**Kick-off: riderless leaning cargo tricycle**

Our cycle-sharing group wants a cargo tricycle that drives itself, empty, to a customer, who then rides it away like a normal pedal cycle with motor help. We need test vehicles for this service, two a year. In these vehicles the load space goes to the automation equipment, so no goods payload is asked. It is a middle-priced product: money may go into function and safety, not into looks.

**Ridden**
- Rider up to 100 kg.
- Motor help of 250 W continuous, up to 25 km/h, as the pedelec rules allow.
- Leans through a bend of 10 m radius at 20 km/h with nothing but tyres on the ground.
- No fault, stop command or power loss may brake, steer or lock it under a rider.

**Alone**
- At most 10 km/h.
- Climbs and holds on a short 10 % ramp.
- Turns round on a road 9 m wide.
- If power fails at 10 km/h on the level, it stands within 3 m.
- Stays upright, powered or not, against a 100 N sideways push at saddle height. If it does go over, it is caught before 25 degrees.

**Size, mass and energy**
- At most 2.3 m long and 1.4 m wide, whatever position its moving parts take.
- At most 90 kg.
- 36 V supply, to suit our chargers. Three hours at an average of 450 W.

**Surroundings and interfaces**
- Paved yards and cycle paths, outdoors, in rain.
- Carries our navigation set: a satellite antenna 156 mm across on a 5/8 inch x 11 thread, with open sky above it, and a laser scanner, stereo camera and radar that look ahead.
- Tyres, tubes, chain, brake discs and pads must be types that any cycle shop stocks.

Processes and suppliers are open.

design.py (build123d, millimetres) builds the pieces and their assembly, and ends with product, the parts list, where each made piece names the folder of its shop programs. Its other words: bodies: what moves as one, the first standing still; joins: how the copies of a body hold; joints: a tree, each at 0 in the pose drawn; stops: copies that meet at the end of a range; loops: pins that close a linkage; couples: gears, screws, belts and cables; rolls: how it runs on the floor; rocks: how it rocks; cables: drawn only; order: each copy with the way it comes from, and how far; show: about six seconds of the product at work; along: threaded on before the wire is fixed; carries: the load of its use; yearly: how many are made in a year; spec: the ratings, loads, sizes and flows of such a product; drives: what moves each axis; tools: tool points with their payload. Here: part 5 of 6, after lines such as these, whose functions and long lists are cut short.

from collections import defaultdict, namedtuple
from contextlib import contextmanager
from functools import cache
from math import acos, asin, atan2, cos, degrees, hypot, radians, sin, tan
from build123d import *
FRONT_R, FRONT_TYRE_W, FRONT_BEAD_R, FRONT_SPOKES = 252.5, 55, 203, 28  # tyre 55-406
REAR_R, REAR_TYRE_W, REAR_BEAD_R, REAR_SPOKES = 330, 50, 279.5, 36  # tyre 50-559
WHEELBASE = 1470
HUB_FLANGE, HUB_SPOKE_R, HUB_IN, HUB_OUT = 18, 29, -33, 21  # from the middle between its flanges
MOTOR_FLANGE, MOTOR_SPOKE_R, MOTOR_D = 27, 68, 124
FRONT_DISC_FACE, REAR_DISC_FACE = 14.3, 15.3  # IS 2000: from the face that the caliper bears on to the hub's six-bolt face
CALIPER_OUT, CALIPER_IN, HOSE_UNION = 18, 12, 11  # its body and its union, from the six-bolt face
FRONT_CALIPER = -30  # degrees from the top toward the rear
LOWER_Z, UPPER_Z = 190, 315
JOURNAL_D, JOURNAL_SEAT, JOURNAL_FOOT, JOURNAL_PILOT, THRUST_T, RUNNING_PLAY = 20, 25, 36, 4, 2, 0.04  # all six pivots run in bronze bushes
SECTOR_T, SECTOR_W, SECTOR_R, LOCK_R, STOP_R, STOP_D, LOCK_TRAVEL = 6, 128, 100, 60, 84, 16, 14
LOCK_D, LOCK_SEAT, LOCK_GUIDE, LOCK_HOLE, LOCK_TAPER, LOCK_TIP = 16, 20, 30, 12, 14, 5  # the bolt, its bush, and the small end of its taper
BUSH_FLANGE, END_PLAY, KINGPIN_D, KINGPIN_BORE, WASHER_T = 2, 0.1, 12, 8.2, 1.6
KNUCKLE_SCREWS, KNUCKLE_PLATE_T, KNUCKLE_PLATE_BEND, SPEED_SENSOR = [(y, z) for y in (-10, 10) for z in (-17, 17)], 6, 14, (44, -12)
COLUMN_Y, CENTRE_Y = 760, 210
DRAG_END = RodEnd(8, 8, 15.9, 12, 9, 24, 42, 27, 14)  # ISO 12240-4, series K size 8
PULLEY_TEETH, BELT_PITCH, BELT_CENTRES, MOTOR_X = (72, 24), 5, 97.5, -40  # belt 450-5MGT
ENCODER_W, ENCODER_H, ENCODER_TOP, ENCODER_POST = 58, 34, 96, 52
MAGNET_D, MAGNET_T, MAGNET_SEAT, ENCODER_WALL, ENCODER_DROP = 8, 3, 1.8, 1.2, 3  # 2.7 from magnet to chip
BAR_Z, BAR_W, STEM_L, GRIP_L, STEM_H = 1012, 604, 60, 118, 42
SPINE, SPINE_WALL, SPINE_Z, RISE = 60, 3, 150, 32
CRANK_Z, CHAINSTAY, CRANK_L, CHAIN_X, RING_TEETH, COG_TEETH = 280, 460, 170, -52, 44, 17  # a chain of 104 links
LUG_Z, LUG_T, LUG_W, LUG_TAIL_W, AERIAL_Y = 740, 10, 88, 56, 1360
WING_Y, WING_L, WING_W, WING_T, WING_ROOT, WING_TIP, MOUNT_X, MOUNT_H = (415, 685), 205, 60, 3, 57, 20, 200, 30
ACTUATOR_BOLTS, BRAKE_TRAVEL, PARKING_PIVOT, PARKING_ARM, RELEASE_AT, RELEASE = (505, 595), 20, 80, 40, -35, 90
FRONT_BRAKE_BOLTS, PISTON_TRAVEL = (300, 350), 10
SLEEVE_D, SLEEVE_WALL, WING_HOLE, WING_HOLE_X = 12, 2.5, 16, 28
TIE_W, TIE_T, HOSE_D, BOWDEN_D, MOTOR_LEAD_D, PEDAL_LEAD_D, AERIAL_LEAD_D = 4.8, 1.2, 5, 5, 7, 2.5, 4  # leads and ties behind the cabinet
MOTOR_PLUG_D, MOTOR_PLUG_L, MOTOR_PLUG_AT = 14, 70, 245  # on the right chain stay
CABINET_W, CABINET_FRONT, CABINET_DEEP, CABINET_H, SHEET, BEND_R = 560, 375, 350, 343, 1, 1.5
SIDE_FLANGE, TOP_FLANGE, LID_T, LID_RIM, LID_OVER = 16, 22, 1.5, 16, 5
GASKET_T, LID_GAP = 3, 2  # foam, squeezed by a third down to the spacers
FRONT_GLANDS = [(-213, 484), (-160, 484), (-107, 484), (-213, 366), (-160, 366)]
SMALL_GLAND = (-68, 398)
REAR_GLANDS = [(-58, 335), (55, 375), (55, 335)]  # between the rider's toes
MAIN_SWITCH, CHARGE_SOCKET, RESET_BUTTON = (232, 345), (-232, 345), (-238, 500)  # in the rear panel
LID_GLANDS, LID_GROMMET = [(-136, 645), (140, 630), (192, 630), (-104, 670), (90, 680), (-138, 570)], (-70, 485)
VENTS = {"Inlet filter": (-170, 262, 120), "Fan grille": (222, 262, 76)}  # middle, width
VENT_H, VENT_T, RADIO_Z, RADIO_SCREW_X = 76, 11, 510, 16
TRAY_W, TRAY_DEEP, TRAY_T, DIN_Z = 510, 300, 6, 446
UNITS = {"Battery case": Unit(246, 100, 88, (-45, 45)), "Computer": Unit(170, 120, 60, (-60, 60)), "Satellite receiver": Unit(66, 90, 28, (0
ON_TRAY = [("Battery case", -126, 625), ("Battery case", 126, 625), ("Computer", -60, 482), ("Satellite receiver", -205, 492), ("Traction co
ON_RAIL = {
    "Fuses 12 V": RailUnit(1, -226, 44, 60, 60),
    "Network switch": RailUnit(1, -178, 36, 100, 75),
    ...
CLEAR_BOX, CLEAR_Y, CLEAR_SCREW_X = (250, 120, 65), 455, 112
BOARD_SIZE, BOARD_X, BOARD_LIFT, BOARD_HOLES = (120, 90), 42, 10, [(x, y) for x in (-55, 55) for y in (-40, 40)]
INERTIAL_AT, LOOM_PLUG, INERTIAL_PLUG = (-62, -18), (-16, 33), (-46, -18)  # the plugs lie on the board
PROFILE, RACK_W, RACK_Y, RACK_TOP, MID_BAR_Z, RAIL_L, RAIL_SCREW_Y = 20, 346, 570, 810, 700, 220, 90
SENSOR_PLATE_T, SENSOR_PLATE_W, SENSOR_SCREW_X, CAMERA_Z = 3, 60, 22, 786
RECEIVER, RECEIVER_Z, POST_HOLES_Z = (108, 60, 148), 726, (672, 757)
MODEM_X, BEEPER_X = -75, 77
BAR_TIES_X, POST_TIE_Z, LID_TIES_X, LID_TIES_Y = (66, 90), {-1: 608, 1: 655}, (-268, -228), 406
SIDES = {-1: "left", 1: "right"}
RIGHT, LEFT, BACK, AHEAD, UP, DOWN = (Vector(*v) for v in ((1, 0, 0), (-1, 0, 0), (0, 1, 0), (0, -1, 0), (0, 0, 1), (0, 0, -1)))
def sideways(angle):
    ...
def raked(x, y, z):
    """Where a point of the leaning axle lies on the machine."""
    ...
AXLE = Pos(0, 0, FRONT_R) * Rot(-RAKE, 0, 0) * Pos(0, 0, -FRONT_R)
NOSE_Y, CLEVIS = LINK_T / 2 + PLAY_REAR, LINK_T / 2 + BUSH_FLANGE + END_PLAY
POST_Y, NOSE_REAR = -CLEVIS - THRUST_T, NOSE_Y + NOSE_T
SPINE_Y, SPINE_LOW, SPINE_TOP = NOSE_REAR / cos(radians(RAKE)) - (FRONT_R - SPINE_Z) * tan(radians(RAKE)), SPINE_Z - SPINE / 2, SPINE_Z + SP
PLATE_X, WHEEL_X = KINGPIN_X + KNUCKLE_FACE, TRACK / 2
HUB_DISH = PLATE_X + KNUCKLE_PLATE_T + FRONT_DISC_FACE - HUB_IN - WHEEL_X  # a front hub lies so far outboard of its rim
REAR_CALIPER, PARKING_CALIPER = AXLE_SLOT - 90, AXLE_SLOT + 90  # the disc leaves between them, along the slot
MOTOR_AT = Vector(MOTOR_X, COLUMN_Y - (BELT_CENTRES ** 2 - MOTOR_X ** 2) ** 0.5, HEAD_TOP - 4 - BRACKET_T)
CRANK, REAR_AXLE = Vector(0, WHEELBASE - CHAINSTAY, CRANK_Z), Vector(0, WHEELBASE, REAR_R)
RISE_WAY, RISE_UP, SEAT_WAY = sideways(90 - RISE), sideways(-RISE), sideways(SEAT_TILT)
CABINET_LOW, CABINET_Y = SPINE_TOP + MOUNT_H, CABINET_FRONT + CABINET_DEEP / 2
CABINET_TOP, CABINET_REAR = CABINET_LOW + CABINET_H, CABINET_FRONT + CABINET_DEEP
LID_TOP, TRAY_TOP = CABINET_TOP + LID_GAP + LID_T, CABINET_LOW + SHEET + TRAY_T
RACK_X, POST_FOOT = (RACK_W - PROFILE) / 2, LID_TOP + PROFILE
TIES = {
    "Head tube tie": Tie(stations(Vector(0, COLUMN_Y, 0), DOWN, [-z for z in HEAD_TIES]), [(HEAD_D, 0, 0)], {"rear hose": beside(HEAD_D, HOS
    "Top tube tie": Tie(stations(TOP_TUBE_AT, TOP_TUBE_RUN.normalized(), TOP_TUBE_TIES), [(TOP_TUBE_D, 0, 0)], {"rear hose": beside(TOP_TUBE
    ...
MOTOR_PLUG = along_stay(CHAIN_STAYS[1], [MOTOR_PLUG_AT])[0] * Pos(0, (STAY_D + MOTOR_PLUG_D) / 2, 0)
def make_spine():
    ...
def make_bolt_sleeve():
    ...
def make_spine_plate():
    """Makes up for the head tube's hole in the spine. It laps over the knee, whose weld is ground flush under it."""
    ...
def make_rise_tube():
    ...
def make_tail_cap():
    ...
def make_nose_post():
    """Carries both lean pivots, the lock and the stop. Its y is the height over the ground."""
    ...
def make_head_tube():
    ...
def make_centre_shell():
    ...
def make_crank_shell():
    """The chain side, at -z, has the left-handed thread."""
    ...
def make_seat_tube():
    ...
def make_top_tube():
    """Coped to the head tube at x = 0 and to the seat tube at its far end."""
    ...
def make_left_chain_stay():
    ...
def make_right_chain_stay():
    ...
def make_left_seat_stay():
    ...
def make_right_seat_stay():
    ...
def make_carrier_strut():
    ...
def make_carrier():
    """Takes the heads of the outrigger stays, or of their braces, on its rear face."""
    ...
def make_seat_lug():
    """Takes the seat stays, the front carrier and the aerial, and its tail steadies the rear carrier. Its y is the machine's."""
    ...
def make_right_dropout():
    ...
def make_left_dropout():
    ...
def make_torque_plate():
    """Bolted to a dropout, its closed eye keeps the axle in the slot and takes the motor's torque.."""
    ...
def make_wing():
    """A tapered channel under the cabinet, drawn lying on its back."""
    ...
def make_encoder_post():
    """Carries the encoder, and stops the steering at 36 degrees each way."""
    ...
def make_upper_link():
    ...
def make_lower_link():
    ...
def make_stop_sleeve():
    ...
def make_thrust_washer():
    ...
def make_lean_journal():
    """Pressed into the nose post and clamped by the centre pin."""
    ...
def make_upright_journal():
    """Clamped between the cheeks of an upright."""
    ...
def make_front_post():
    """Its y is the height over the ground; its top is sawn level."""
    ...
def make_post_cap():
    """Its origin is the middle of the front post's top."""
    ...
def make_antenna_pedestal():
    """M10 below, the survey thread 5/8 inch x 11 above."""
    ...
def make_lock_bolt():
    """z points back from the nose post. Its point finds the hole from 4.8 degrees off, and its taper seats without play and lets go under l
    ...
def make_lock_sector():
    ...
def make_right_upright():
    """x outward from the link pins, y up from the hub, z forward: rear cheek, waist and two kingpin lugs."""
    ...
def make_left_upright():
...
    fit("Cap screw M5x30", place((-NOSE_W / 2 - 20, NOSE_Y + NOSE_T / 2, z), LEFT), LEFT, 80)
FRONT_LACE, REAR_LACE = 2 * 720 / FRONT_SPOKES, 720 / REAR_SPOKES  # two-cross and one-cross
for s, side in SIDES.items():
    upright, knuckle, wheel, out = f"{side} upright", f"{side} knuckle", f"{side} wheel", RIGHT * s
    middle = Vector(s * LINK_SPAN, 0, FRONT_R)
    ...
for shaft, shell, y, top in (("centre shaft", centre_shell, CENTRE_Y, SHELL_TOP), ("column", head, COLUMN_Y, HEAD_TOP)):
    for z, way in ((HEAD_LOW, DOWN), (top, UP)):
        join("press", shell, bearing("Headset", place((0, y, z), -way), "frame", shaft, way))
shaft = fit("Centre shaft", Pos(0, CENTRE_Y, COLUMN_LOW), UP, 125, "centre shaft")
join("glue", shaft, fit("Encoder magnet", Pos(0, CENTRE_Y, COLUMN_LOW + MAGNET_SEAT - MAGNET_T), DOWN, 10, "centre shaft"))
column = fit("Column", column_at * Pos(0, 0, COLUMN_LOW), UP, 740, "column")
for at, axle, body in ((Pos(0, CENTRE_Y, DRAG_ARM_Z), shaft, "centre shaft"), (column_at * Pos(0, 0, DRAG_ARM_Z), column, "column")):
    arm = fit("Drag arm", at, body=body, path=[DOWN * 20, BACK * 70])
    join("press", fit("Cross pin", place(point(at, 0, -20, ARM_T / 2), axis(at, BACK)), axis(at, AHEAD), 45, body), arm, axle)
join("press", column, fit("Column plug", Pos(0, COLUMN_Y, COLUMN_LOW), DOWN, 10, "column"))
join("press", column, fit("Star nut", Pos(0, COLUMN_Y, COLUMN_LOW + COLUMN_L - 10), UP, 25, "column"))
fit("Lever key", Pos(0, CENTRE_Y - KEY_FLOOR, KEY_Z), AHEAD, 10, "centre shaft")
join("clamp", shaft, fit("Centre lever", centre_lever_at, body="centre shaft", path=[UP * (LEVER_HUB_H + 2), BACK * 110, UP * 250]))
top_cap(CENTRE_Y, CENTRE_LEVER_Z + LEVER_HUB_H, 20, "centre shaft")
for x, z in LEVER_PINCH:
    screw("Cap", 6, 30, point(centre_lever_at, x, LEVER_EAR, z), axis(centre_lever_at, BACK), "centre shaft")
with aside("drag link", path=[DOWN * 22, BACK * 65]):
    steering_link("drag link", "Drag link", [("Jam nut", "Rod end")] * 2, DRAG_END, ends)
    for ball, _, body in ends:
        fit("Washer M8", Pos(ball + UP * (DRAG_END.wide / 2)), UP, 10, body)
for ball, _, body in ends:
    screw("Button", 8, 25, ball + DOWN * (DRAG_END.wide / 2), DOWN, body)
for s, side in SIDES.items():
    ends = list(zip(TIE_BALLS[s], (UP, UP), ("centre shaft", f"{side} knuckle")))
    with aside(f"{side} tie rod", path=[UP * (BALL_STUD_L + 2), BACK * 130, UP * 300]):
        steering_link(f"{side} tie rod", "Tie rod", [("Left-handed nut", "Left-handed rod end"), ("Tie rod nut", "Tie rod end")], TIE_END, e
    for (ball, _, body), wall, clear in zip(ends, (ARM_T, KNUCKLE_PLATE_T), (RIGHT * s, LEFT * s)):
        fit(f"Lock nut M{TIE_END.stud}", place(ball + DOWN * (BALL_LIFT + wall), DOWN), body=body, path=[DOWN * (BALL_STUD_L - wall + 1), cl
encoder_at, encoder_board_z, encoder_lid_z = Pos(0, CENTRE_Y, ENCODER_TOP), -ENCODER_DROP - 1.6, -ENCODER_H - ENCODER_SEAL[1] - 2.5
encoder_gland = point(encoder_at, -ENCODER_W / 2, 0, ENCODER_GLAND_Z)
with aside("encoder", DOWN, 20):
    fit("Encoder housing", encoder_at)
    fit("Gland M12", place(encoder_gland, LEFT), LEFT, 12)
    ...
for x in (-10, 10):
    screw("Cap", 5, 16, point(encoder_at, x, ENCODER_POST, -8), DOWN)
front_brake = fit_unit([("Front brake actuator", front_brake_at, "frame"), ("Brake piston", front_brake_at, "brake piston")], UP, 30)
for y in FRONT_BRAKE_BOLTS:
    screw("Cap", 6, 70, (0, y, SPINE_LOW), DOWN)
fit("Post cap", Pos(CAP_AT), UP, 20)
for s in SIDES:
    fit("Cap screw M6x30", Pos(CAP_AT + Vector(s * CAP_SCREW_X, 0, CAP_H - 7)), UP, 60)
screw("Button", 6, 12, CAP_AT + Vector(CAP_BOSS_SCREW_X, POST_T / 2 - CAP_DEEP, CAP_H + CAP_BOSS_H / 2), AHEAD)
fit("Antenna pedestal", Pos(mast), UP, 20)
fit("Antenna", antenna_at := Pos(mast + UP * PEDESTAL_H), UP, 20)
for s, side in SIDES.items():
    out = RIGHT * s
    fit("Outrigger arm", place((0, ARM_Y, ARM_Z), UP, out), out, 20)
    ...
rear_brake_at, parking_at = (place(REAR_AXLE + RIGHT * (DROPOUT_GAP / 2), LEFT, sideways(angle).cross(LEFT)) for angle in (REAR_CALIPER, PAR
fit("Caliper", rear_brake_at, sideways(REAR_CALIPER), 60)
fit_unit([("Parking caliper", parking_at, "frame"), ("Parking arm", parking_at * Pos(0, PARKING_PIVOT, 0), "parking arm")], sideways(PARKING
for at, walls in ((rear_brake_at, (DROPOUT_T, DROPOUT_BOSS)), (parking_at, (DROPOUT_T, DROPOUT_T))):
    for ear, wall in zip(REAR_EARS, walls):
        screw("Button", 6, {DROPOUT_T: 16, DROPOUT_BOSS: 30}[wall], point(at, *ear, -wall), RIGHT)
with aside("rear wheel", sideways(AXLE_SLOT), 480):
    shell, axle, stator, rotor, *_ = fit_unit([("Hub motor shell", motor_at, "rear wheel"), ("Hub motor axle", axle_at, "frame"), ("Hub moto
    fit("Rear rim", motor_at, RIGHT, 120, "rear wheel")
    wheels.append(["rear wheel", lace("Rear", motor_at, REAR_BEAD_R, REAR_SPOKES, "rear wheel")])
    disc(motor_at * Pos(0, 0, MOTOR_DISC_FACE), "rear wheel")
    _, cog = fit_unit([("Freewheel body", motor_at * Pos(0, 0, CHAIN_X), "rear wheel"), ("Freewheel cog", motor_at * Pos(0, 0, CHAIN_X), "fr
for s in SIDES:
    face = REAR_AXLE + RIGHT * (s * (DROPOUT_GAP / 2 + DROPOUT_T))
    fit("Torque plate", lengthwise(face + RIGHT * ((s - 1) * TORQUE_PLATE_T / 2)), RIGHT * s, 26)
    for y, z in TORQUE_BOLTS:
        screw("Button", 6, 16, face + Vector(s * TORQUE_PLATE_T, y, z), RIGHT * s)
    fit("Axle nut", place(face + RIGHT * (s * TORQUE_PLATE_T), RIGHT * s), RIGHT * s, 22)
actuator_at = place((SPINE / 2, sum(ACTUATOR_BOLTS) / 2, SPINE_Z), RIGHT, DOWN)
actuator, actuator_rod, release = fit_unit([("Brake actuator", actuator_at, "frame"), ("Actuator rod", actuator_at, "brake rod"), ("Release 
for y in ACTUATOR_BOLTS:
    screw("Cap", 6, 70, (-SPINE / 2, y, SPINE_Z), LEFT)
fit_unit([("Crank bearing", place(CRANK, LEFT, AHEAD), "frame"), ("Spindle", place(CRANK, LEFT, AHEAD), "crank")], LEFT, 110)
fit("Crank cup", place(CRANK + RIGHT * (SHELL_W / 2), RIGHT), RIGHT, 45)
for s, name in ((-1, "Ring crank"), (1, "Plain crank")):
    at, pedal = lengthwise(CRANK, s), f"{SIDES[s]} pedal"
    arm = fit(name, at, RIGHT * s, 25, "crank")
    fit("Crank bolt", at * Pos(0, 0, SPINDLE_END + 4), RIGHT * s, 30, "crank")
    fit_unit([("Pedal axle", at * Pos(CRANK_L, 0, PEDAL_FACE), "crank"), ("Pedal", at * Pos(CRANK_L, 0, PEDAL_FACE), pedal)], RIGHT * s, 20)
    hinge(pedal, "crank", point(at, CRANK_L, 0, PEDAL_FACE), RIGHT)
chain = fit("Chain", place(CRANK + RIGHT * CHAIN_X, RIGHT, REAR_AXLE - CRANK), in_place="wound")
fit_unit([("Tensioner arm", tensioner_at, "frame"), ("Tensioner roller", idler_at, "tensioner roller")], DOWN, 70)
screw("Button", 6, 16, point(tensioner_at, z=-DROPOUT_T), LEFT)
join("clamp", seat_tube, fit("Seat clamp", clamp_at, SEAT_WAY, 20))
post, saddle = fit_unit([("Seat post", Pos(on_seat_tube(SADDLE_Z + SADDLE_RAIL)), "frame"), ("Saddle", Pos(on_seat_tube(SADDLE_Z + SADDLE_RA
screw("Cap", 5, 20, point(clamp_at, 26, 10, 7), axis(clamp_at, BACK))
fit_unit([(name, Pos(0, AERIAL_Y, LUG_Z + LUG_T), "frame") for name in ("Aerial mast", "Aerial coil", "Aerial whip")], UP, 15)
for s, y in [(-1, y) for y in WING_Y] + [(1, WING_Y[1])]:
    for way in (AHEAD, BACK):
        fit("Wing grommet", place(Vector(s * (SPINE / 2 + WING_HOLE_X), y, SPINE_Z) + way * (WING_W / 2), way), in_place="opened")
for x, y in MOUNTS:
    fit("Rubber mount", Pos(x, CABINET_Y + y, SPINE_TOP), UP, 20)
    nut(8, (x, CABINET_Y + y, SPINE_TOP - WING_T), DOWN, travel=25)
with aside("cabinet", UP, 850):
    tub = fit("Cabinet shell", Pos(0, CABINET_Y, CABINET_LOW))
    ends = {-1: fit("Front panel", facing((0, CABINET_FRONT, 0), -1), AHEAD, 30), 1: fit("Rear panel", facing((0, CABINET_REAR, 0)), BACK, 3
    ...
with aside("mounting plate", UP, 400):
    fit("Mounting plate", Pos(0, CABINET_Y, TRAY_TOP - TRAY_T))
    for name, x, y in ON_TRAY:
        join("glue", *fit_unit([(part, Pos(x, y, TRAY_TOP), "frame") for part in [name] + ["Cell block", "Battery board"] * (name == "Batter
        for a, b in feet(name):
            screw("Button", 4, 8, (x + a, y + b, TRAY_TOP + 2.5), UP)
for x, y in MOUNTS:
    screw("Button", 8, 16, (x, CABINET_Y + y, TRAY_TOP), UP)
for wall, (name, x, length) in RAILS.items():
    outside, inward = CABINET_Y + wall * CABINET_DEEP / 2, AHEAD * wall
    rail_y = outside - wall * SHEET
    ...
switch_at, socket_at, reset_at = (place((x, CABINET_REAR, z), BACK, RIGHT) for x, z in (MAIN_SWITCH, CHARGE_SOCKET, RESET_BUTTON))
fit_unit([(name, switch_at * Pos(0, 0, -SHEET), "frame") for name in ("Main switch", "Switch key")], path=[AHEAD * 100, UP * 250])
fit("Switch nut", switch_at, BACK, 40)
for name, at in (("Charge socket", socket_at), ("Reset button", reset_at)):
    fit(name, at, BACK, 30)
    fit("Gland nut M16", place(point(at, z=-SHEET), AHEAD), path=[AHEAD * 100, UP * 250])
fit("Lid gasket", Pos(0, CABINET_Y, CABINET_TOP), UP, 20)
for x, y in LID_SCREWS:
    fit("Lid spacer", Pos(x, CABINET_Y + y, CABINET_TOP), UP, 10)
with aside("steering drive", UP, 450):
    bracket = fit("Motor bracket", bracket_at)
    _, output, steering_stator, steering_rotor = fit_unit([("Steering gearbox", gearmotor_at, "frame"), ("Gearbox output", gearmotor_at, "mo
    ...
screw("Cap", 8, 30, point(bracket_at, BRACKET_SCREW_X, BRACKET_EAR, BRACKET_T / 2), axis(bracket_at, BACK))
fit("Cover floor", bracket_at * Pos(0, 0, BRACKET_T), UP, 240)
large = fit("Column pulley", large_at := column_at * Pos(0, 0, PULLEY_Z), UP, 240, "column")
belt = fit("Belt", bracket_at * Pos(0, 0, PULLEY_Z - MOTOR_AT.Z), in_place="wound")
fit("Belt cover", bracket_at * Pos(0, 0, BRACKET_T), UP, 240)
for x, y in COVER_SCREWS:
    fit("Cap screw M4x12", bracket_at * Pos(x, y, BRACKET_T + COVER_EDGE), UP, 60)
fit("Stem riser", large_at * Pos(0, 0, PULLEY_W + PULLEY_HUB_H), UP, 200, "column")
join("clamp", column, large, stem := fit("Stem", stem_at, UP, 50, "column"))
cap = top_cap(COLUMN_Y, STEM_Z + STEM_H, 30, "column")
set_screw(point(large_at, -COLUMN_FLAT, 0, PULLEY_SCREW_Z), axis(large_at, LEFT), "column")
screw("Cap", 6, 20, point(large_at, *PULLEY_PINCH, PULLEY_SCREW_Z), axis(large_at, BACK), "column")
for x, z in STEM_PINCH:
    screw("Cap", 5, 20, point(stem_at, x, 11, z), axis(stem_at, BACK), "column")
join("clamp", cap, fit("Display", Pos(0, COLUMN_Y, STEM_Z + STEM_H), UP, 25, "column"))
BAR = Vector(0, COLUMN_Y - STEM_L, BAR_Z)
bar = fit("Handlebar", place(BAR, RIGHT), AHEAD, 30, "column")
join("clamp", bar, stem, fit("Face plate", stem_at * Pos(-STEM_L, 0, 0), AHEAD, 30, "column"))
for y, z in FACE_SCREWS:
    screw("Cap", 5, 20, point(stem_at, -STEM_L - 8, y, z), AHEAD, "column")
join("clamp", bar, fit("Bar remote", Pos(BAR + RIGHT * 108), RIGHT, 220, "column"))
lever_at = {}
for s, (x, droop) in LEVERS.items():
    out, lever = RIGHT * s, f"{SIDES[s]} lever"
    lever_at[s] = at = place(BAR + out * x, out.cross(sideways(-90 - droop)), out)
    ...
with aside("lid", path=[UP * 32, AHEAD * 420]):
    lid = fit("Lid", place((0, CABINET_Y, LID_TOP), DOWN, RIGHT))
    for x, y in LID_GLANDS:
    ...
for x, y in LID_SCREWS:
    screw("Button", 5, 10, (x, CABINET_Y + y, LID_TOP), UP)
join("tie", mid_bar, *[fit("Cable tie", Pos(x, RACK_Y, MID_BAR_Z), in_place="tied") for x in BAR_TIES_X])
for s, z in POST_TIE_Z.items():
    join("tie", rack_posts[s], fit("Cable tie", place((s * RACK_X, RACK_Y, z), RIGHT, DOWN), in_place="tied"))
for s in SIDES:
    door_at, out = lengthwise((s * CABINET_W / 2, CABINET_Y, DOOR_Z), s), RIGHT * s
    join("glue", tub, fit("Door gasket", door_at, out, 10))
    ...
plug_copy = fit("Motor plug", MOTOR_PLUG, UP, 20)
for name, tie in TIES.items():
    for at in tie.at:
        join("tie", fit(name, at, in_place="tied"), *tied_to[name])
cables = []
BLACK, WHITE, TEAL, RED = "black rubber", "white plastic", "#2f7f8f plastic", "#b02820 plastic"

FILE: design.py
def cable(d, finish, *points):
    """Points are (x, y, z), with a direction after them or a body before them where they need one."""
    rows = [(p[0], *p[1:]) if isinstance(p[0], str) else ("frame", *p) for p in points]
    spots = [Vector(r[1:4]) for r in rows]
    ways = [r[4] if len(r) > 4 else sum(((b - a).normalized() for a, b in zip(spots[max(k - 1, 0):k + 1], spots[max(k - 1, 0) + 1:k + 2])), Vector()) for k, r in enumerate(rows)]
    cables.append({"d": d, "finish": finish, "through": [[r[0], list(p), list(w.normalized())] for r, p, w in zip(rows, spots, ways)]})


def back_out(points):
    return [(*p[:-1], -p[-1]) if isinstance(p[-1], Vector) else p for p in points[::-1]]


def leaving(at, out, shift=(0, 0, 0)):
    """Through a gland, from inside."""
    return [(*(Vector(at) + Vector(shift) + out * k), out) for k in (-12, 27)]


def front(k, dx=0):
    return leaving((FRONT_GLANDS[k][0] + dx, CABINET_FRONT, FRONT_GLANDS[k][1]), AHEAD)


def rear(k, dx=0, dz=0):
    return leaving((REAR_GLANDS[k][0] + dx, CABINET_REAR, REAR_GLANDS[k][1] + dz), BACK)


def roof(k, dx=0, dy=0):
    return leaving((LID_GLANDS[k][0] + dx, LID_GLANDS[k][1] + dy, LID_TOP), UP)


def plug(k, side, end, dx=0):
    """Up from a plug of a unit on the mounting plate."""
    name, x, y = ON_TRAY[k]
    u = UNITS[name]
    at = (x, y - u.deep / 2 - 4, TRAY_TOP + 66) if k < 2 else (x + dx + side * u.w / 3.2, y + end * (u.deep / 2 + 4), TRAY_TOP + u.h / 2 + 5)
    return [(*at, UP), (at[0], at[1], TRAY_TOP + 95, UP)]


def terminal(name, end, dx=0, deep=26):
    """Out of the lower (-1) or upper (1) terminal of a unit on a rail."""
    u = ON_RAIL[name]
    return [(u.x + dx, CABINET_Y + u.rail * (CABINET_DEEP / 2 - deep), DIN_Z + end * u.h / 2, UP * end)]


def strip(end, x, deep=24):
    return terminal("Terminal block", end, x - ON_RAIL["Terminal block"].x, deep)


def on_switch(dx, deep):
    """Up from a terminal of the main switch."""
    return [(MAIN_SWITCH[0] + dx, CABINET_REAR - 6 - deep, MAIN_SWITCH[1] + z, UP) for z in (22, 110)]


def on_board(spot):
    return BOARD_X + spot[0], CLEAR_Y + spot[1], LID_TOP + BOARD_LIFT + 1.6, DOWN


def through_wings(dx, dz):
    return [(-SPINE / 2 - WING_HOLE_X + dx, y + k, SPINE_Z + dz, AHEAD) for y in WING_Y[::-1] for k in (WING_W / 2 + 4, -WING_W / 2 - 4)]


def tied(name, lead):
    """Through each tie of that name."""
    return [(*point(at, *TIES[name].leads[lead][1:]), -axis(at)) for at in TIES[name].at]


def on_axle(body, x, y, z, *way):
    """A point of the raked axle, with its direction if it has one."""
    return (body, *raked(x, y, z), *[axis(AXLE, w) for w in way])


# Supply, inside the cabinet
cable(8, RED, *plug(1, 0, 0), (122, 635, 362, BACK), *back_out(terminal("Traction fuse", -1)))
cable(8, RED, *terminal("Traction fuse", 1), (180, 700, 538, RIGHT), *back_out(on_switch(12, 14)))
cable(8, RED, *on_switch(-12, 14), (190, 703, 514, LEFT), *back_out(terminal("Contactor", 1)))
cable(8, RED, *terminal("Contactor", -1), (138, 620, 364, AHEAD), *back_out(plug(4, 1, 1)))
cable(8, RED, *plug(0, 0, 0), (-20, 630, 348), *back_out(terminal("Auxiliary fuse", -1)))
cable(8, RED, *terminal("Auxiliary fuse", 1, 0, 38), (170, 684, 530, RIGHT), *back_out(on_switch(12, 34)))
cable(8, RED, *on_switch(-12, 34), (212, 620, 505, AHEAD), (150, 482, 534, AHEAD), *back_out(terminal("Converter 24 V", 1, 24, 70)))
cable(6, RED, *terminal("Converter 24 V", 1, -20, 70), (72, 445, 526, LEFT), *back_out(terminal("Converter 12 V", 1, 0, 70)))
cable(6, RED, (*point(socket_at, z=-20), AHEAD), (-195, 655, 350), (-60, 650, 372, RIGHT), (30, 650, 378), *back_out(terminal("Charging fuses", -1, 0, 40)))
for name, dx, top in (("Auxiliary fuse", 6, 502), ("Traction fuse", -9, 516)):
    cable(4, RED, *terminal("Charging fuses", 1, dx, 12), ((ON_RAIL[name].x + ON_RAIL["Charging fuses"].x + dx) / 2, 713, top, RIGHT), *back_out(terminal(name, 1, 0, 12)))
cable(6, RED, *terminal("Converter 24 V", -1, 8, 45), (151, 420, 366, RIGHT), *back_out(terminal("Drive contactor", -1, -10, 45)))
cable(6, RED, *terminal("Drive contactor", 1, -10), (144, 401, 526, LEFT), (36, 414, 516, LEFT), *back_out(terminal("Fuses 24 V", 1, 16, 39)))
cable(6, RED, *terminal("Converter 24 V", 1, 0, 45), (80, 424, 540, LEFT), (10, 428, 534, LEFT), *back_out(terminal("Fuses 24 V", 1, -16, 39)))
cable(9, BLACK, *terminal("Fuses 24 V", -1, 18, 36), (2, 447, 380, BACK), (2, 667, 387, BACK), *back_out(strip(-1, 2)))
cable(5, RED, *terminal("Converter 12 V", -1, 0, 70), (20, 500, 350), (-180, 600, 395), *back_out(terminal("Fuses 12 V", -1, 12, 40)))
cable(7, BLACK, *terminal("Fuses 12 V", -1, -8, 18), (-200, 707, 368, RIGHT), (-165, 707, 372, RIGHT), *back_out(strip(-1, -134, 14)))
cable(7, BLACK, *strip(1, -40), (-32, 664, 507), (30, 604, 502), (120, 540, 512), (215, 480, 528, AHEAD), *back_out(terminal("Safety relay", 1, 0, 70)))
cable(4, BLACK, *terminal("Safety relay", -1, 0, 45), (212, 420, 380, LEFT), *back_out(terminal("Drive contactor", -1, 8, 45)))  # its coil and mirror contact
cable(5, BLACK, *strip(-1, -10), (-10, 701, 380, DOWN), (20, 706, 352, RIGHT), (156, 700, 352, RIGHT), *back_out(terminal("Mode relay", -1, 0, 40)))
cable(3, BLACK, (*point(reset_at, z=-24), AHEAD), (-225, 678, 515), (-180, 700, 530, RIGHT), *back_out(strip(1, -146, 12)))
cable(4, BLACK, *strip(-1, 38, 12), (90, 713, 392, RIGHT), *back_out(terminal("Contactor", -1, -14, 12)))  # its coil and mirror contact
cable(6, BLACK, *strip(-1, 14), (90, 620, 396), (150, 552, 352), *back_out(plug(5, -1, 1)))
cable(4, BLACK, *strip(-1, -22), (-14, 620, 364, AHEAD), *back_out(plug(2, 1, 1, 3)))
cable(3, BLACK, *strip(-1, -150), (-190, 620, 366), *back_out(plug(3, -1, 1)))
cable(4, TEAL, *terminal("Network switch", -1, 8, 45), (-140, 610, 358), *back_out(plug(2, -1, 1)))
cable(4, BLACK, *strip(1, -152), (-162, 700, 512, LEFT), *back_out(terminal("Network switch", 1, 5)))
cable(4, BLACK, *plug(3, 1, -1), (-150, 430, 340, RIGHT), *back_out(plug(2, -1, -1)))
cable(4, TEAL, *plug(2, 1, -1), (30, 420, 340, RIGHT), *back_out(plug(4, -1, -1)))  # CAN
cable(4, TEAL, *plug(4, 1, -1), (130, 435, 336, RIGHT), *back_out(plug(5, -1, -1)))
cable(3, BLACK, *strip(-1, 26), (150, 560, 378), (222, 440, 310), (222, CABINET_FRONT + 20, 262, AHEAD))  # fan
cable(8, BLACK, *strip(1, -70), (-70, 640, 512, AHEAD), (-70, 530, 505, AHEAD), (*LID_GROMMET, LID_TOP - 8, UP), (*LID_GROMMET, LID_TOP + 12, UP), (-25, LID_GROMMET[1], LID_TOP + 50, RIGHT), on_board(LOOM_PLUG))
cable(3, BLACK, (INERTIAL_AT[0] + 30, CLEAR_Y + INERTIAL_AT[1], LID_TOP + 29, RIGHT), (-18, CLEAR_Y + INERTIAL_AT[1], LID_TOP + 29, RIGHT), on_board(INERTIAL_PLUG))

# To the nose. Leads on the cabinet's front keep close to it, clear of the wheels at full lean and lock
cable(4, WHITE, *plug(3, -1, -1), (-190, 442, 440), *front(1), (-142, 325, 430), (-85, 270, 420), (-28, 150, 436), (*point(antenna_at, -8, 100, 14), AHEAD), (*point(antenna_at, -8, 44, 14), AHEAD))
for s in SIDES:
    cable(3, WHITE, (s * 11, CABINET_FRONT - 40, RADIO_Z + 42, AHEAD), (4 + s * 6, 318, 528, DOWN), (6 + s * 3, 280, 466), (*point(antenna_at, 5 + s * 3, 130, 14), AHEAD), (*point(antenna_at, 5 + s * 3, 44, 14), AHEAD))
cable(4, TEAL, *plug(3, 1, 1), (-172, 480, 366, AHEAD), *front(4), (-152, 334, 392), (-130, 338, 450), (-78, 342, 498), (-28, 356, 503, RIGHT))
cable(6, BLACK, *strip(1, -120), (-118, 620, 500, AHEAD), (-107, 470, 484, AHEAD), *front(2), (-70, 285, 478), (35, 235, 450), (70, 205, 400), (62, 180, 360), on_axle("frame", 46, NOSE_REAR + 60, UPPER_Z + LOCK_R + 2, AHEAD))
cable(3, BLACK, *strip(-1, -100), (-80, 560, 390), *leaving((SMALL_GLAND[0], CABINET_FRONT, SMALL_GLAND[1]), AHEAD), (-85, 240, 320), (-110, 120, 410), ("upper link", *(point(AXLE * lamp_at, y=21) + Vector(0, 22, 44)), AHEAD))  # the lamp leans with its link, so its lead hangs in a loop
cable(4, WHITE, *terminal("Network switch", -1, -8, 58), (-205, 560, 366, AHEAD), *front(3), (-218, 334, 386, UP), (-231, 352, 480), (-229, 356, 548, UP), (LID_TIES_X[1], LID_TIES_Y, LID_TOP + 9, BACK), (-205, 510, 584), (-181, 552, 690, UP), (-178, 554, 800, UP), (-150, 562, 828), (MODEM_X - 38, 566, 832, RIGHT))
for k, (dx, dz) in enumerate(((3.2, 0), (1.2, 3.6), (1.2, -3.6))):
    x = REAR_GLANDS[0][0] + dx
    start = [*strip(-1, -70 + 12 * k, 12), (x + 4 * k - 6, 680, 372 - 4 * k), (x - 2, 688, 338 + 0.7 * dz), *rear(0, dx - 2, 0.7 * dz), (x, 780 - dz, 295, DOWN), (x, 765 - dz, 185), *through_wings(dx, dz)]
    if k == 0:  # encoder
        cable(3, BLACK, *start, (-66, 290, 120), (-84, 232, 82), *back_out(leaving(encoder_gland, LEFT)), (-2, CENTRE_Y, ENCODER_TOP + encoder_board_z, UP))
    else:  # wheel speed
        s = -1 if k == 2 else 1
        hang = [(-62, 290, 140), (-62, 170, 102), (-110, 85, 96)] if s < 0 else [(-52, 315, 176), (-30, 262, 190), (0, 250, 188, RIGHT), (62, 225, 160), (120, 120, 124)]
        knuckle = f"{SIDES[s]} knuckle"
        cable(3, BLACK, *start, *hang, on_axle("lower link", s * 165, 50, 172), on_axle(knuckle, s * 248, 70, 220), on_axle(knuckle, s * (PLATE_X - 16), SPEED_SENSOR[0], FRONT_R + SPEED_SENSOR[1], RIGHT * s))

# To the rear. A short loop from each gland lets the cabinet move on its mounts; from there on the leads lie on the tubes
plug_way = -axis(MOTOR_PLUG)
cable(MOTOR_LEAD_D, BLACK, *plug(4, -1, 1), (58, 610, 375, BACK), *rear(1, -1.5), (42, 796, 335), (25, 802, 255, DOWN), (24, 836, 221, BACK), *tied("Rise tube tie", "motor"), (24, 1000, 315, RISE_WAY), (27, 1040, 333, BACK), *tied("Chain stay tie", "motor"), (*MOTOR_PLUG.position, plug_way))
cable(MOTOR_LEAD_D, BLACK, (*point(MOTOR_PLUG, z=-MOTOR_PLUG_L), plug_way), (96, 1396, 342), (AXLE_END + 28, WHEELBASE - 28, 333, BACK), (AXLE_END, WHEELBASE, REAR_R, LEFT))
cable(PEDAL_LEAD_D, BLACK, *plug(4, -1, 1, 4), (66, 610, 370, BACK), *rear(1, 3.5), (50, 798, 335), (36, 808, 230, DOWN), (33, 832, 186), *tied("Rise tube tie", "pedal"), (37, CRANK.Y - 20, CRANK_Z - 12, RISE_WAY))
for dx, end in ((2.3, [(57, 580, 195, AHEAD), (57, 530, SPINE_Z + 20, DOWN)]), (-2.3, [(51, 450, 195, AHEAD), (48, 370, 198), (20, 340, SPINE_TOP + 24, LEFT)])):  # rear and front brake
    x = REAR_GLANDS[2][0] + dx
    cable(4, BLACK, *strip(-1, 26 + 2 * dx, 12), (36 + 2 * dx, 676, 372), (x - 3, 686, 338), *rear(2, dx), (x, 778, 295, DOWN), (x, 768, 215), (x, 715, 195, AHEAD), *end)
stop_at = point(parking_at, -58, PARKING_PIVOT + PARKING_ARM, PARKING_CABLE)
pull_way = axis(parking_at, RIGHT)
cable(BOWDEN_D, BLACK, ("brake rod", *point(actuator_at, 0, 76, 28), BACK), (*point(actuator_at, 0, 101, 28), BACK), (SPINE / 2 + WING_HOLE_X, WING_Y[1] + WING_W / 2 + 4, SPINE_Z, BACK), (46, 790, 134), (30, 842, 131), *tied("Rise tube tie", "bowden"), (24, 1055, 268, RISE_WAY), *tied("Chain stay tie", "bowden"), (*stop_at, pull_way), (*(stop_at + pull_way * 10), pull_way), ("parking arm", *(stop_at + pull_way * 52), pull_way))

# To the rack and the steering drive
cable(6, BLACK, *strip(1, -136), (-136, 672, 506, AHEAD), *roof(0), (-162, 627, 609, Vector(-3, -2, 0)), (-RACK_X - 24, 610, RECEIVER_Z - 92, UP))
cable(3, TEAL, *strip(1, 18), (90, 645, 505), *roof(1, -2.4), (141, 580, 598, AHEAD), (139, 490, 566, AHEAD), (130, 382, 564), (66, 358, 562), (28, 356, 528, LEFT))
cable(4, BLACK, *strip(1, 6), (95, 634, 514), *roof(1, 2.2), (143, 615, 660, UP), (RACK_X - 17, 605, POST_HOLES_Z[1] - 20, UP))  # stop button
for d, dy, start, end in ((5, 2.4, [*terminal("Network switch", 1, -6, 45), (-110, 610, 530, RIGHT), (140, 610, 518, RIGHT)], [(48, 560, 730), (54, 546, 770), (68, 532, 808), (45, 544, 823, Vector(-2, 1, 0))]), (4, -2.4, [*strip(1, -6), (120, 618, 498, RIGHT)], [(48, 552, 718), (31, 540, 716, LEFT)])):  # scanner and radar
    y = RACK_Y + dy
    cable(d, BLACK, *start, *roof(2, 0, dy), (RACK_X + 19, y, POST_TIE_Z[1], UP), (168, y - 20, 708), (130, y - 8, 726, LEFT), *[(x, y, MID_BAR_Z + 19, LEFT) for x in BAR_TIES_X[::-1]], *end)
coil = [(-65 + 24 * a, 592 - 2 * k, 728 + 24 * b, Vector(b, 0, -a)) for k, (a, b) in enumerate(((-1, 0), (0, 1), (1, 0), (0, -1), (-1, 0)))]
cable(4, BLACK, *plug(2, 1, 1, -4), (-70, 620, 440), *roof(3, -2.4), (-102, 640, 650), *coil, (-82, 562, 768), (-42, 545, CAMERA_Z, RIGHT))
cable(3, BLACK, *strip(1, 28), (56, 682, 500), *roof(4, -2.4), (80, 640, 690), (BEEPER_X - 6, 598, 776, UP))
cable(6, BLACK, *plug(5, 1, 1), (90, 580, 440), (-100, 572, 456, LEFT), *roof(5), (18 - RACK_X, RACK_Y, POST_TIE_Z[-1], UP), (-118, 588, 640), (-90, 636, 656, BACK), (MOTOR_X - 22.5, MOTOR_AT.Y - 4, 660, RIGHT))
cable(4, BLACK, *strip(1, -102), (-102, 686, 508), *roof(3, 2.4), (-94, 670, 690), (MOTOR_X - 32, MOTOR_AT.Y, 765, RIGHT))  # clutch
cable(AERIAL_LEAD_D, BLACK, (-RACK_X - 76, 610, RECEIVER_Z + 42, LEFT), (-262, 635, 764, BACK), (-190, 720, 750), (-50, 790, 745), *tied("Head tube tie", "aerial"), (-2, 810, 462, BACK), *tied("Top tube tie", "aerial"), (-22, 1104, 668), (-4, 1180, 716), tied("Lug tie", "aerial")[0], (0, AERIAL_Y - 22, LUG_Z - 22, BACK), (0, AERIAL_Y, LUG_Z, UP))

# From the handlebar
cable(4, BLACK, *strip(1, 36), (66, 686, 516), *roof(4, 2.2), (92, 670, 720), (105, 660, 835), (145, 650, 915), (95, 645, 972), ("column", 30, 662, 985), ("column", 14, 668, 1030), ("column", 12, 710, 1049, BACK))
cable(3, BLACK, ("column", 24 + GRIP_L - BAR_W / 2, BAR.Y + 16, BAR_Z, RIGHT), ("column", -140, 722, 1012), ("column", -70, 724, 1024), ("column", -24, 738, 1049, RIGHT))  # twist shifter
cable(3, BLACK, ("column", 89, BAR.Y, BAR_Z + 19, LEFT), ("column", 55, 718, 1040), ("column", 24, 738, 1049, LEFT))  # bar remote
for s, at in lever_at.items():
    inward, union = axis(at, LEFT), point(at, -48, 36)
    cable(3, BLACK, ("column", *point(at, -12, 51, 0), inward), ("column", *point(at, -62, 53, 0), inward), ("column", s * 50, 660, 1030), ("column", s * 24, 725, 1046, LEFT * s))  # cut-off switch
    if s > 0:
        cable(HOSE_D, BLACK, ("column", *union, inward), ("column", 60, 660, 966), (14, 655, 905), (46, 680, 850), (56, 716, 780), *tied("Head tube tie", "front hose"), (26, 762, 370, DOWN), (19, 783, 305), (-10, 791, 252), (-56, 774, 168), *through_wings(-2.9, 0), (-61, FRONT_BRAKE_BOLTS[1], 181, UP), (-26, FRONT_BRAKE_BOLTS[1], SPINE_TOP + 24, RIGHT))
    else:
        rear_union = (*point(rear_brake_at, 0, 104, REAR_DISC_FACE - HOSE_UNION), -sideways(REAR_CALIPER))
        cable(HOSE_D, BLACK, ("column", *union, inward), ("column", -42, 674, 950), (-40, 715, 895), (-76, 782, 850), (-44, 812, 776), *tied("Head tube tie", "rear hose"), (3, 810, 462, BACK), *tied("Top tube tie", "rear hose"), (22, 1104, 668), (7, 1180, 716), *tied("Lug tie", "rear hose"), (40, 1444, 728), *tied("Strut tie", "rear hose"), (74, 1520, 495), (68, 1566, 448, DOWN), rear_union)
cable(5, BLACK, (-26, FRONT_BRAKE_BOLTS[0], SPINE_TOP + 24, LEFT), (-66, 272, 196), (-80, 200, 160), on_axle("frame", -72, 100, 140, AHEAD), on_axle("frame", -72, NOSE_Y + 31, 140, AHEAD))

for s, side in SIDES.items():  # the front hoses pass near the upper pivot, and then follow the link
    union = Vector(s * (PLATE_X + KNUCKLE_PLATE_T + FRONT_DISC_FACE - HOSE_UNION), 0, FRONT_R) + sideways(FRONT_CALIPER) * 104
    start = [on_axle("frame", -78, NOSE_Y + 18, 164, UP), on_axle("frame", -56, 44, 245)] if s < 0 else [on_axle("frame", -48, NOSE_Y + 26, 164, UP), on_axle("frame", -38, 64, 225), on_axle("frame", 0, 72, 268), on_axle("frame", 42, 58, 290)]
    cable(5, BLACK, *start, on_axle("upper link", s * 95, 32, 302), on_axle("upper link", s * 170, 26, 330), on_axle(f"{side} upright", s * 222, 0, 405), on_axle(f"{side} knuckle", s * 272, -66, 398), on_axle(f"{side} knuckle", *union, -sideways(FRONT_CALIPER)))


def copies(name, piece):
    return [at * piece for at in places[name]]


if __name__ == "__main__":
    assembly = Compound(children=[
        *copies("Spine", make_spine()),  # Spine
        *copies("Spine plate", make_spine_plate()),  # Spine plate
        *copies("Rise tube", make_rise_tube()),  # Rise tube
        *copies("Tail cap", make_tail_cap()),  # Tail cap
        *copies("Head tube", make_head_tube()),  # Head tube
        *copies("Centre shell", make_centre_shell()),  # Centre shell
        *copies("Crank shell", make_crank_shell()),  # Crank shell
        *copies("Seat tube", make_seat_tube()),  # Seat tube
        *copies("Top tube", make_top_tube()),  # Top tube
        *copies("Left chain stay", make_left_chain_stay()),  # Left chain stay
        *copies("Right chain stay", make_right_chain_stay()),  # Right chain stay
        *copies("Left seat stay", make_left_seat_stay()),  # Left seat stay
        *copies("Right seat stay", make_right_seat_stay()),  # Right seat stay
        *copies("Seat lug", make_seat_lug()),  # Seat lug
        *copies("Left dropout", make_left_dropout()),  # Left dropout
        *copies("Right dropout", make_right_dropout()),  # Right dropout
        *copies("Encoder post", make_encoder_post()),  # Encoder post
        *copies("Nose post", make_nose_post()),  # Nose post
        *copies("Bolt sleeve", make_bolt_sleeve()),  # Bolt sleeve
        *copies("Carrier", make_carrier()),  # Carrier
        *copies("Carrier strut", make_carrier_strut()),  # Carrier strut
        *copies("Wing", make_wing()),  # Wing
        *copies("Upper link", make_upper_link()),  # Upper link
        *copies("Lower link", make_lower_link()),  # Lower link
        *copies("Left upright", make_left_upright()),  # Left upright
        *copies("Right upright", make_right_upright()),  # Right upright
        *copies("Cheek", make_cheek()),  # Cheek
        *copies("Post cap", make_post_cap()),  # Post cap
        *copies("Antenna pedestal", make_antenna_pedestal()),  # Antenna pedestal
        *copies("Front hub", make_front_hub()),  # Front hub
        *copies("Hub sleeve", make_hub_sleeve()),  # Hub sleeve
        *copies("Centre lever", make_centre_lever()),  # Centre lever
        *copies("Outrigger arm", make_outrigger_arm()),  # Outrigger arm
        *copies("Outrigger stay", make_outrigger_stay()),  # Outrigger stay
        *copies("Outrigger brace", make_outrigger_brace()),  # Outrigger brace
        *copies("Knuckle", make_knuckle()),  # Knuckle
        *copies("Front post", make_front_post()),  # Front post
        *copies("Drag arm", make_drag_arm()),  # Drag arm
        *copies("Motor bracket", make_motor_bracket()),  # Motor bracket
        *copies("Drag link", make_drag_link()),  # Drag link
        *copies("Tie rod", make_tie_rod()),  # Tie rod
        *copies("Stop sleeve", make_stop_sleeve()),  # Stop sleeve
        *copies("Thrust washer", make_thrust_washer()),  # Thrust washer
        *copies("Hub washer", make_hub_washer()),  # Hub washer
        *copies("Centre shaft", make_centre_shaft()),  # Centre shaft
        *copies("Kingpin", make_kingpin()),  # Kingpin
        *copies("Lean journal", make_lean_journal()),  # Lean journal
        *copies("Upright journal", make_upright_journal()),  # Upright journal
        *copies("Lock bolt", make_lock_bolt()),  # Lock bolt
        *copies("Torque plate", make_torque_plate()),  # Torque plate
        *copies("Stub axle", make_stub_axle()),  # Stub axle
        *copies("Lock sector", make_lock_sector()),  # Lock sector
        *copies("Left knuckle plate", make_left_knuckle_plate()),  # Left knuckle plate
        *copies("Right knuckle plate", make_right_knuckle_plate()),  # Right knuckle plate
        *copies("Column", make_column()),  # Column
        *copies("Guard stay", make_guard_stay()),  # Guard stay
        *copies("Cabinet shell", make_cabinet_shell()),  # Cabinet shell
        *copies("Front panel", make_front_panel()),  # Front panel
        *copies("Rear panel", make_rear_panel()),  # Rear panel
        *copies("Cabinet band", make_cabinet_band()),  # Cabinet band
        *copies("Lid", make_lid()),  # Lid
        *copies("Mounting plate", make_mounting_plate()),  # Mounting plate
        *copies("Sensor plate", make_sensor_plate()),  # Sensor plate
        *copies("Rack post", make_rack_post()),  # Rack post
        *copies("Top bar", make_top_bar()),  # Top bar
        *copies("Mid bar", make_mid_bar()),  # Mid bar
        *copies("Foot rail", make_foot_rail()),  # Foot rail
        *copies("Encoder housing", make_encoder_housing()),  # Encoder housing
        *copies("Encoder lid", make_encoder_lid()),  # Encoder lid
        *copies("Belt cover", make_belt_cover()),  # Belt cover
        *copies("Cover floor", make_cover_floor()),  # Cover floor
        *copies("Lid gasket", make_lid_gasket()),  # Lid gasket
        *copies("Side door", make_side_door()),  # Side door
        *copies("Door gasket", make_door_gasket()),  # Door gasket
        *copies("Encoder gasket", make_encoder_gasket()),  # Encoder gasket
        *copies("Encoder board", make_encoder_board()),  # Encoder board
        *copies("Controller board", make_controller_board()),  # Controller board
        *copies("Hub bearing outer ring", make_ring(32, 20.5, 9, 0.3)),  # Hub bearing outer ring
        *copies("Hub bearing inner ring", make_ring(20.4, 15, 9)),  # Hub bearing inner ring
        *copies("Cross pin", make_spring_pin(40)),  # Cross pin
        *copies("Knuckle pin", make_spring_pin(12)),  # Knuckle pin
        *copies("Encoder magnet", make_pin(MAGNET_D, MAGNET_T)),  # Encoder magnet
        *copies("Washer M5", make_ring(10, 5.3, 1)),  # Washer M5
        *copies("Washer M8", make_ring(16, 8.4, WASHER_T)),  # Washer M8
        *copies("Lever key", make_key()),  # Lever key
        *copies("Top cap", make_top_cap()),  # Top cap
        *copies("Star nut", make_star_nut()),  # Star nut
        *copies("Crank bolt", make_crank_bolt()),  # Crank bolt
        *copies("Axle nut", make_lock_nut(12)),  # Axle nut
        *copies("Jam nut", make_thin_nut(8, 13, 4)),  # Jam nut
        *copies("Tie rod nut", make_thin_nut(14, 21, 7)),  # Tie rod nut
        *copies("Clinch nut", make_clinch_nut()),  # Clinch nut
        *copies("Set screw", make_set_screw()),  # Set screw
        *copies("Gland M16", make_gland(16)),  # Gland M16
        *copies("Gland M12", make_gland(12)),  # Gland M12
        *copies("Gland plug", make_gland_plug()),  # Gland plug
        *copies("Cable tie", make_cable_tie(12)),  # Cable tie
        *copies("Tie mount", make_tie_mount()),  # Tie mount
        *copies("Head tube tie", make_frame_tie("Head tube tie")),  # Head tube tie
        *copies("Top tube tie", make_frame_tie("Top tube tie")),  # Top tube tie
        *copies("Lug tie", make_frame_tie("Lug tie")),  # Lug tie
        *copies("Strut tie", make_frame_tie("Strut tie")),  # Strut tie
        *copies("Rise tube tie", make_frame_tie("Rise tube tie")),  # Rise tube tie
        *copies("Chain stay tie", make_frame_tie("Chain stay tie")),  # Chain stay tie
        *copies("Plug tie", make_frame_tie("Plug tie")),  # Plug tie
        *copies("Board screw", make_tapping_screw(2.2, 6.5)),  # Board screw
        *copies("Lid screw", make_tapping_screw(2.9, 9.5)),  # Lid screw
        *copies("Gland nut M16", make_thin_nut(16, 22, 5)),  # Gland nut M16
        *copies("Gland nut M12", make_thin_nut(12, 17, 5)),  # Gland nut M12
        *copies("Centre pin", make_shoulder_screw(70)),  # Centre pin
        *copies("Upright pin", make_shoulder_screw(50)),  # Upright pin
        *copies("Headset outer ring", make_headset_cup()),  # Headset outer ring
        *copies("Headset inner ring", make_headset_cone()),  # Headset inner ring
        *copies("Kingpin bush", make_bush(KINGPIN_D, 16, 12, 22)),  # Kingpin bush
        *copies("Lean bush", make_bush(JOURNAL_D, JOURNAL_SEAT, 14, 32)),  # Lean bush
        *copies("Lock bush", make_ring(LOCK_SEAT + 0.04, LOCK_D, LOCK_GUIDE, 0.4)),  # Lock bush
        *copies("Lid spacer", make_ring(8, 5.3, LID_GAP)),  # Lid spacer
        *copies("Tensioner arm", make_tensioner_arm()),  # Tensioner arm
        *copies("Tensioner roller", make_tensioner_roller()),  # Tensioner roller
        *copies("Main switch", make_main_switch()),  # Main switch
        *copies("Switch key", make_switch_key()),  # Switch key
        *copies("Switch nut", make_thin_nut(22, 27, 6)),  # Switch nut
        *copies("Charge socket", make_charge_socket()),  # Charge socket
        *copies("Motor plug", make_motor_plug()),  # Motor plug
        *copies("Reset button", make_reset_button()),  # Reset button
        *copies("Rod end", make_rod_end(DRAG_END)),  # Rod end
        *copies("Rod end ball", make_rod_end_ball(DRAG_END)),  # Rod end ball
        *copies("Tie rod end", make_ball_socket()),  # Tie rod end
        *copies("Tie rod end ball", make_ball_stud()),  # Tie rod end ball
        *copies("Left-handed rod end", make_ball_socket()),  # Left-handed rod end
        *copies("Left-handed rod end ball", make_ball_stud()),  # Left-handed rod end ball
        *copies("Left-handed nut", make_thin_nut(14, 21, 7)),  # Left-handed nut
        *copies("Rubber mount", make_rubber_mount()),  # Rubber mount
        *copies("Stop buffer", make_ring(STOP_D, 12, 7.5)),  # Stop buffer
        *copies("Slot nut", make_slot_nut()),  # Slot nut
        *copies("Corner bracket", make_corner_bracket()),  # Corner bracket
        *copies("Lid grommet", make_grommet(24, 18, LID_T, 2.5)),  # Lid grommet
        *copies("Wing grommet", make_grommet(WING_HOLE, 12, WING_T, 0)),  # Wing grommet
        *copies("Column plug", make_column_plug()),  # Column plug
        *copies("Front rim", make_front_rim()),  # Front rim
        *copies("Rear rim", make_rear_rim()),  # Rear rim
        *copies("Front tyre", make_tyre(FRONT_R, FRONT_TYRE_W, FRONT_BEAD_R)),  # Front tyre
        *copies("Rear tyre", make_tyre(REAR_R, REAR_TYRE_W, REAR_BEAD_R)),  # Rear tyre
        *copies("Valve", make_valve()),  # Valve
        *copies("Valve nut", make_ring(10, 6, 2.5)),  # Valve nut
        *copies("Front outer spoke", make_spoke(FRONT_BEAD_R, HUB_SPOKE_R, HUB_FLANGE + HUB_DISH, FRONT_LACE, True)),  # Front outer spoke
        *copies("Front inner spoke", make_spoke(FRONT_BEAD_R, HUB_SPOKE_R, HUB_FLANGE + HUB_DISH, -FRONT_LACE, False)),  # Front inner spoke
        *copies("Disc side outer spoke", make_spoke(FRONT_BEAD_R, HUB_SPOKE_R, HUB_FLANGE - HUB_DISH, FRONT_LACE, True)),  # Disc side outer spoke
        *copies("Disc side inner spoke", make_spoke(FRONT_BEAD_R, HUB_SPOKE_R, HUB_FLANGE - HUB_DISH, -FRONT_LACE, False)),  # Disc side inner spoke
        *copies("Rear outer spoke", make_spoke(REAR_BEAD_R, MOTOR_SPOKE_R, MOTOR_FLANGE, REAR_LACE, True)),  # Rear outer spoke
        *copies("Rear inner spoke", make_spoke(REAR_BEAD_R, MOTOR_SPOKE_R, MOTOR_FLANGE, -REAR_LACE, False)),  # Rear inner spoke
        *copies("Brake disc", make_brake_disc()),  # Brake disc
        *copies("Caliper", make_caliper(False)),  # Caliper
        *copies("Left front caliper", make_caliper(True)),  # Left front caliper
        *copies("Right front caliper", make_mirrored_caliper()),  # Right front caliper
        *copies("Parking caliper", make_parking_caliper()),  # Parking caliper
        *copies("Parking arm", make_parking_arm()),  # Parking arm
        *copies("Mudguard", make_mudguard()),  # Mudguard
        *copies("Hub motor shell", make_hub_motor_shell()),  # Hub motor shell
        *copies("Hub motor axle", make_hub_motor_axle()),  # Hub motor axle
        *copies("Hub motor stator", make_hub_motor_stator()),  # Hub motor stator
        *copies("Hub motor rotor", make_hub_motor_rotor()),  # Hub motor rotor
        *copies("Hub motor bearing", make_ring(35, 17, 9.95, 0.3)),  # Hub motor bearing
        *copies("Freewheel body", make_freewheel_body()),  # Freewheel body
        *copies("Freewheel cog", make_freewheel_cog()),  # Freewheel cog
        *copies("Chain", make_chain()),  # Chain
        *copies("Crank bearing", make_crank_bearing()),  # Crank bearing
        *copies("Spindle", make_spindle()),  # Spindle
        *copies("Crank cup", make_crank_cup()),  # Crank cup
        *copies("Plain crank", make_plain_crank()),  # Plain crank
        *copies("Ring crank", make_ring_crank()),  # Ring crank
        *copies("Pedal axle", make_pedal_axle()),  # Pedal axle
        *copies("Pedal", make_pedal()),  # Pedal
        *copies("Saddle", make_saddle()),  # Saddle
        *copies("Seat post", make_seat_post()),  # Seat post
        *copies("Seat clamp", make_seat_clamp()),  # Seat clamp
        *copies("Stem", make_stem()),  # Stem
        *copies("Face plate", make_face_plate()),  # Face plate
        *copies("Stem riser", make_stem_riser()),  # Stem riser
        *copies("Handlebar", make_handlebar()),  # Handlebar
        *copies("Grip", make_grip()),  # Grip
        *copies("Lever body", make_lever_body()),  # Lever body
        *copies("Lever blade", make_lever_blade()),  # Lever blade
        *copies("Bell", make_bell()),  # Bell
        *copies("Twist shifter", make_twist_shifter()),  # Twist shifter
        *copies("Bar remote", make_bar_remote()),  # Bar remote
        *copies("Display", make_display()),  # Display
        *copies("Brake splitter", make_splitter()),  # Brake splitter
        *copies("Caster top", make_caster_top()),  # Caster top
        *copies("Caster fork", make_caster_fork()),  # Caster fork
        *copies("Caster wheel", make_caster_wheel()),  # Caster wheel
        *copies("Column pulley", make_column_pulley()),  # Column pulley
        *copies("Motor pulley", make_motor_pulley()),  # Motor pulley
        *copies("Belt", make_belt()),  # Belt
        *copies("Steering gearbox", make_gearbox()),  # Steering gearbox
        *copies("Gearbox output", make_gearbox_output()),  # Gearbox output
        *copies("Steering stator", make_steering_stator()),  # Steering stator
        *copies("Steering rotor", make_steering_rotor()),  # Steering rotor

        *copies("Lock actuator", make_lock_actuator()),  # Lock actuator
        *copies("Lock rod", make_lock_rod()),  # Lock rod
        *copies("Front brake actuator", make_front_brake_actuator()),  # Front brake actuator
        *copies("Brake piston", make_brake_piston()),  # Brake piston
        *copies("Brake actuator", make_brake_actuator()),  # Brake actuator
        *copies("Actuator rod", make_actuator_rod()),  # Actuator rod
        *copies("Release lever", make_release_lever()),  # Release lever
        *copies("Battery case", make_battery_case()),  # Battery case
        *copies("Cell block", make_cell_block()),  # Cell block
        *copies("Battery board", make_battery_board()),  # Battery board
        *copies("Computer", make_unit("Computer", 17)),  # Computer
        *copies("Satellite receiver", make_unit("Satellite receiver", 0)),  # Satellite receiver
        *copies("Traction controller", make_unit("Traction controller", 6)),  # Traction controller
        *copies("Steering driver", make_unit("Steering driver", 6)),  # Steering driver
        *copies("DIN rail", make_din_rail(1)),  # DIN rail
        *copies("Short DIN rail", make_din_rail(-1)),  # Short DIN rail
        *copies("Converter 24 V", make_rail_unit("Converter 24 V")),  # Converter 24 V
        *copies("Converter 12 V", make_rail_unit("Converter 12 V")),  # Converter 12 V
        *copies("Network switch", make_rail_unit("Network switch")),  # Network switch
        *copies("Terminal block", make_rail_unit("Terminal block")),  # Terminal block
        *copies("Auxiliary fuse", make_rail_unit("Auxiliary fuse")),  # Auxiliary fuse
        *copies("Traction fuse", make_rail_unit("Traction fuse")),  # Traction fuse
        *copies("Contactor", make_rail_unit("Contactor")),  # Contactor
        *copies("Charging fuses", make_rail_unit("Charging fuses")),  # Charging fuses
        *copies("Safety relay", make_rail_unit("Safety relay")),  # Safety relay
        *copies("Drive contactor", make_rail_unit("Drive contactor")),  # Drive contactor
        *copies("Mode relay", make_rail_unit("Mode relay")),  # Mode relay
        *copies("Fuses 24 V", make_rail_unit("Fuses 24 V")),  # Fuses 24 V
        *copies("Fuses 12 V", make_rail_unit("Fuses 12 V")),  # Fuses 12 V
        *copies("Inlet filter", make_vent(VENTS["Inlet filter"][2], False)),  # Inlet filter
        *copies("Fan grille", make_vent(VENTS["Fan grille"][2], True)),  # Fan grille
        *copies("Correction radio", make_correction_radio()),  # Correction radio
        *copies("Antenna", make_antenna()),  # Antenna
        *copies("Headlamp", make_headlamp()),  # Headlamp
        *copies("Speed sensor", make_speed_sensor()),  # Speed sensor
        *copies("Clear box", make_clear_box()),  # Clear box
        *copies("Clear cover", make_clear_cover()),  # Clear cover
        *copies("Inertial unit", make_inertial_unit()),  # Inertial unit
        *copies("Laser scanner", make_laser_scanner()),  # Laser scanner
        *copies("Scanner cap", make_scanner_cap()),  # Scanner cap
        *copies("Camera", make_camera()),  # Camera
        *copies("Radar", make_radar()),  # Radar
        *copies("Stop receiver", make_stop_receiver()),  # Stop receiver
        *copies("Modem", make_modem()),  # Modem
        *copies("Beeper", make_round_case(48, 30)),  # Beeper
        *copies("Stop button case", make_round_case(52, 45)),  # Stop button case
        *copies("Stop mushroom", make_mushroom()),  # Stop mushroom
        *copies("Aerial mast", make_aerial_mast()),  # Aerial mast
        *copies("Aerial coil", make_aerial_coil()),  # Aerial coil
        *copies("Aerial whip", make_aerial_whip()),  # Aerial whip
        *copies("Button screw M4x8", make_button_screw(4, 8)),  # Button screw M4x8
        *copies("Button screw M4x10", make_button_screw(4, 10)),  # Button screw M4x10
        *copies("Button screw M4x12", make_button_screw(4, 12)),  # Button screw M4x12
        *copies("Button screw M5x8", make_button_screw(5, 8)),  # Button screw M5x8
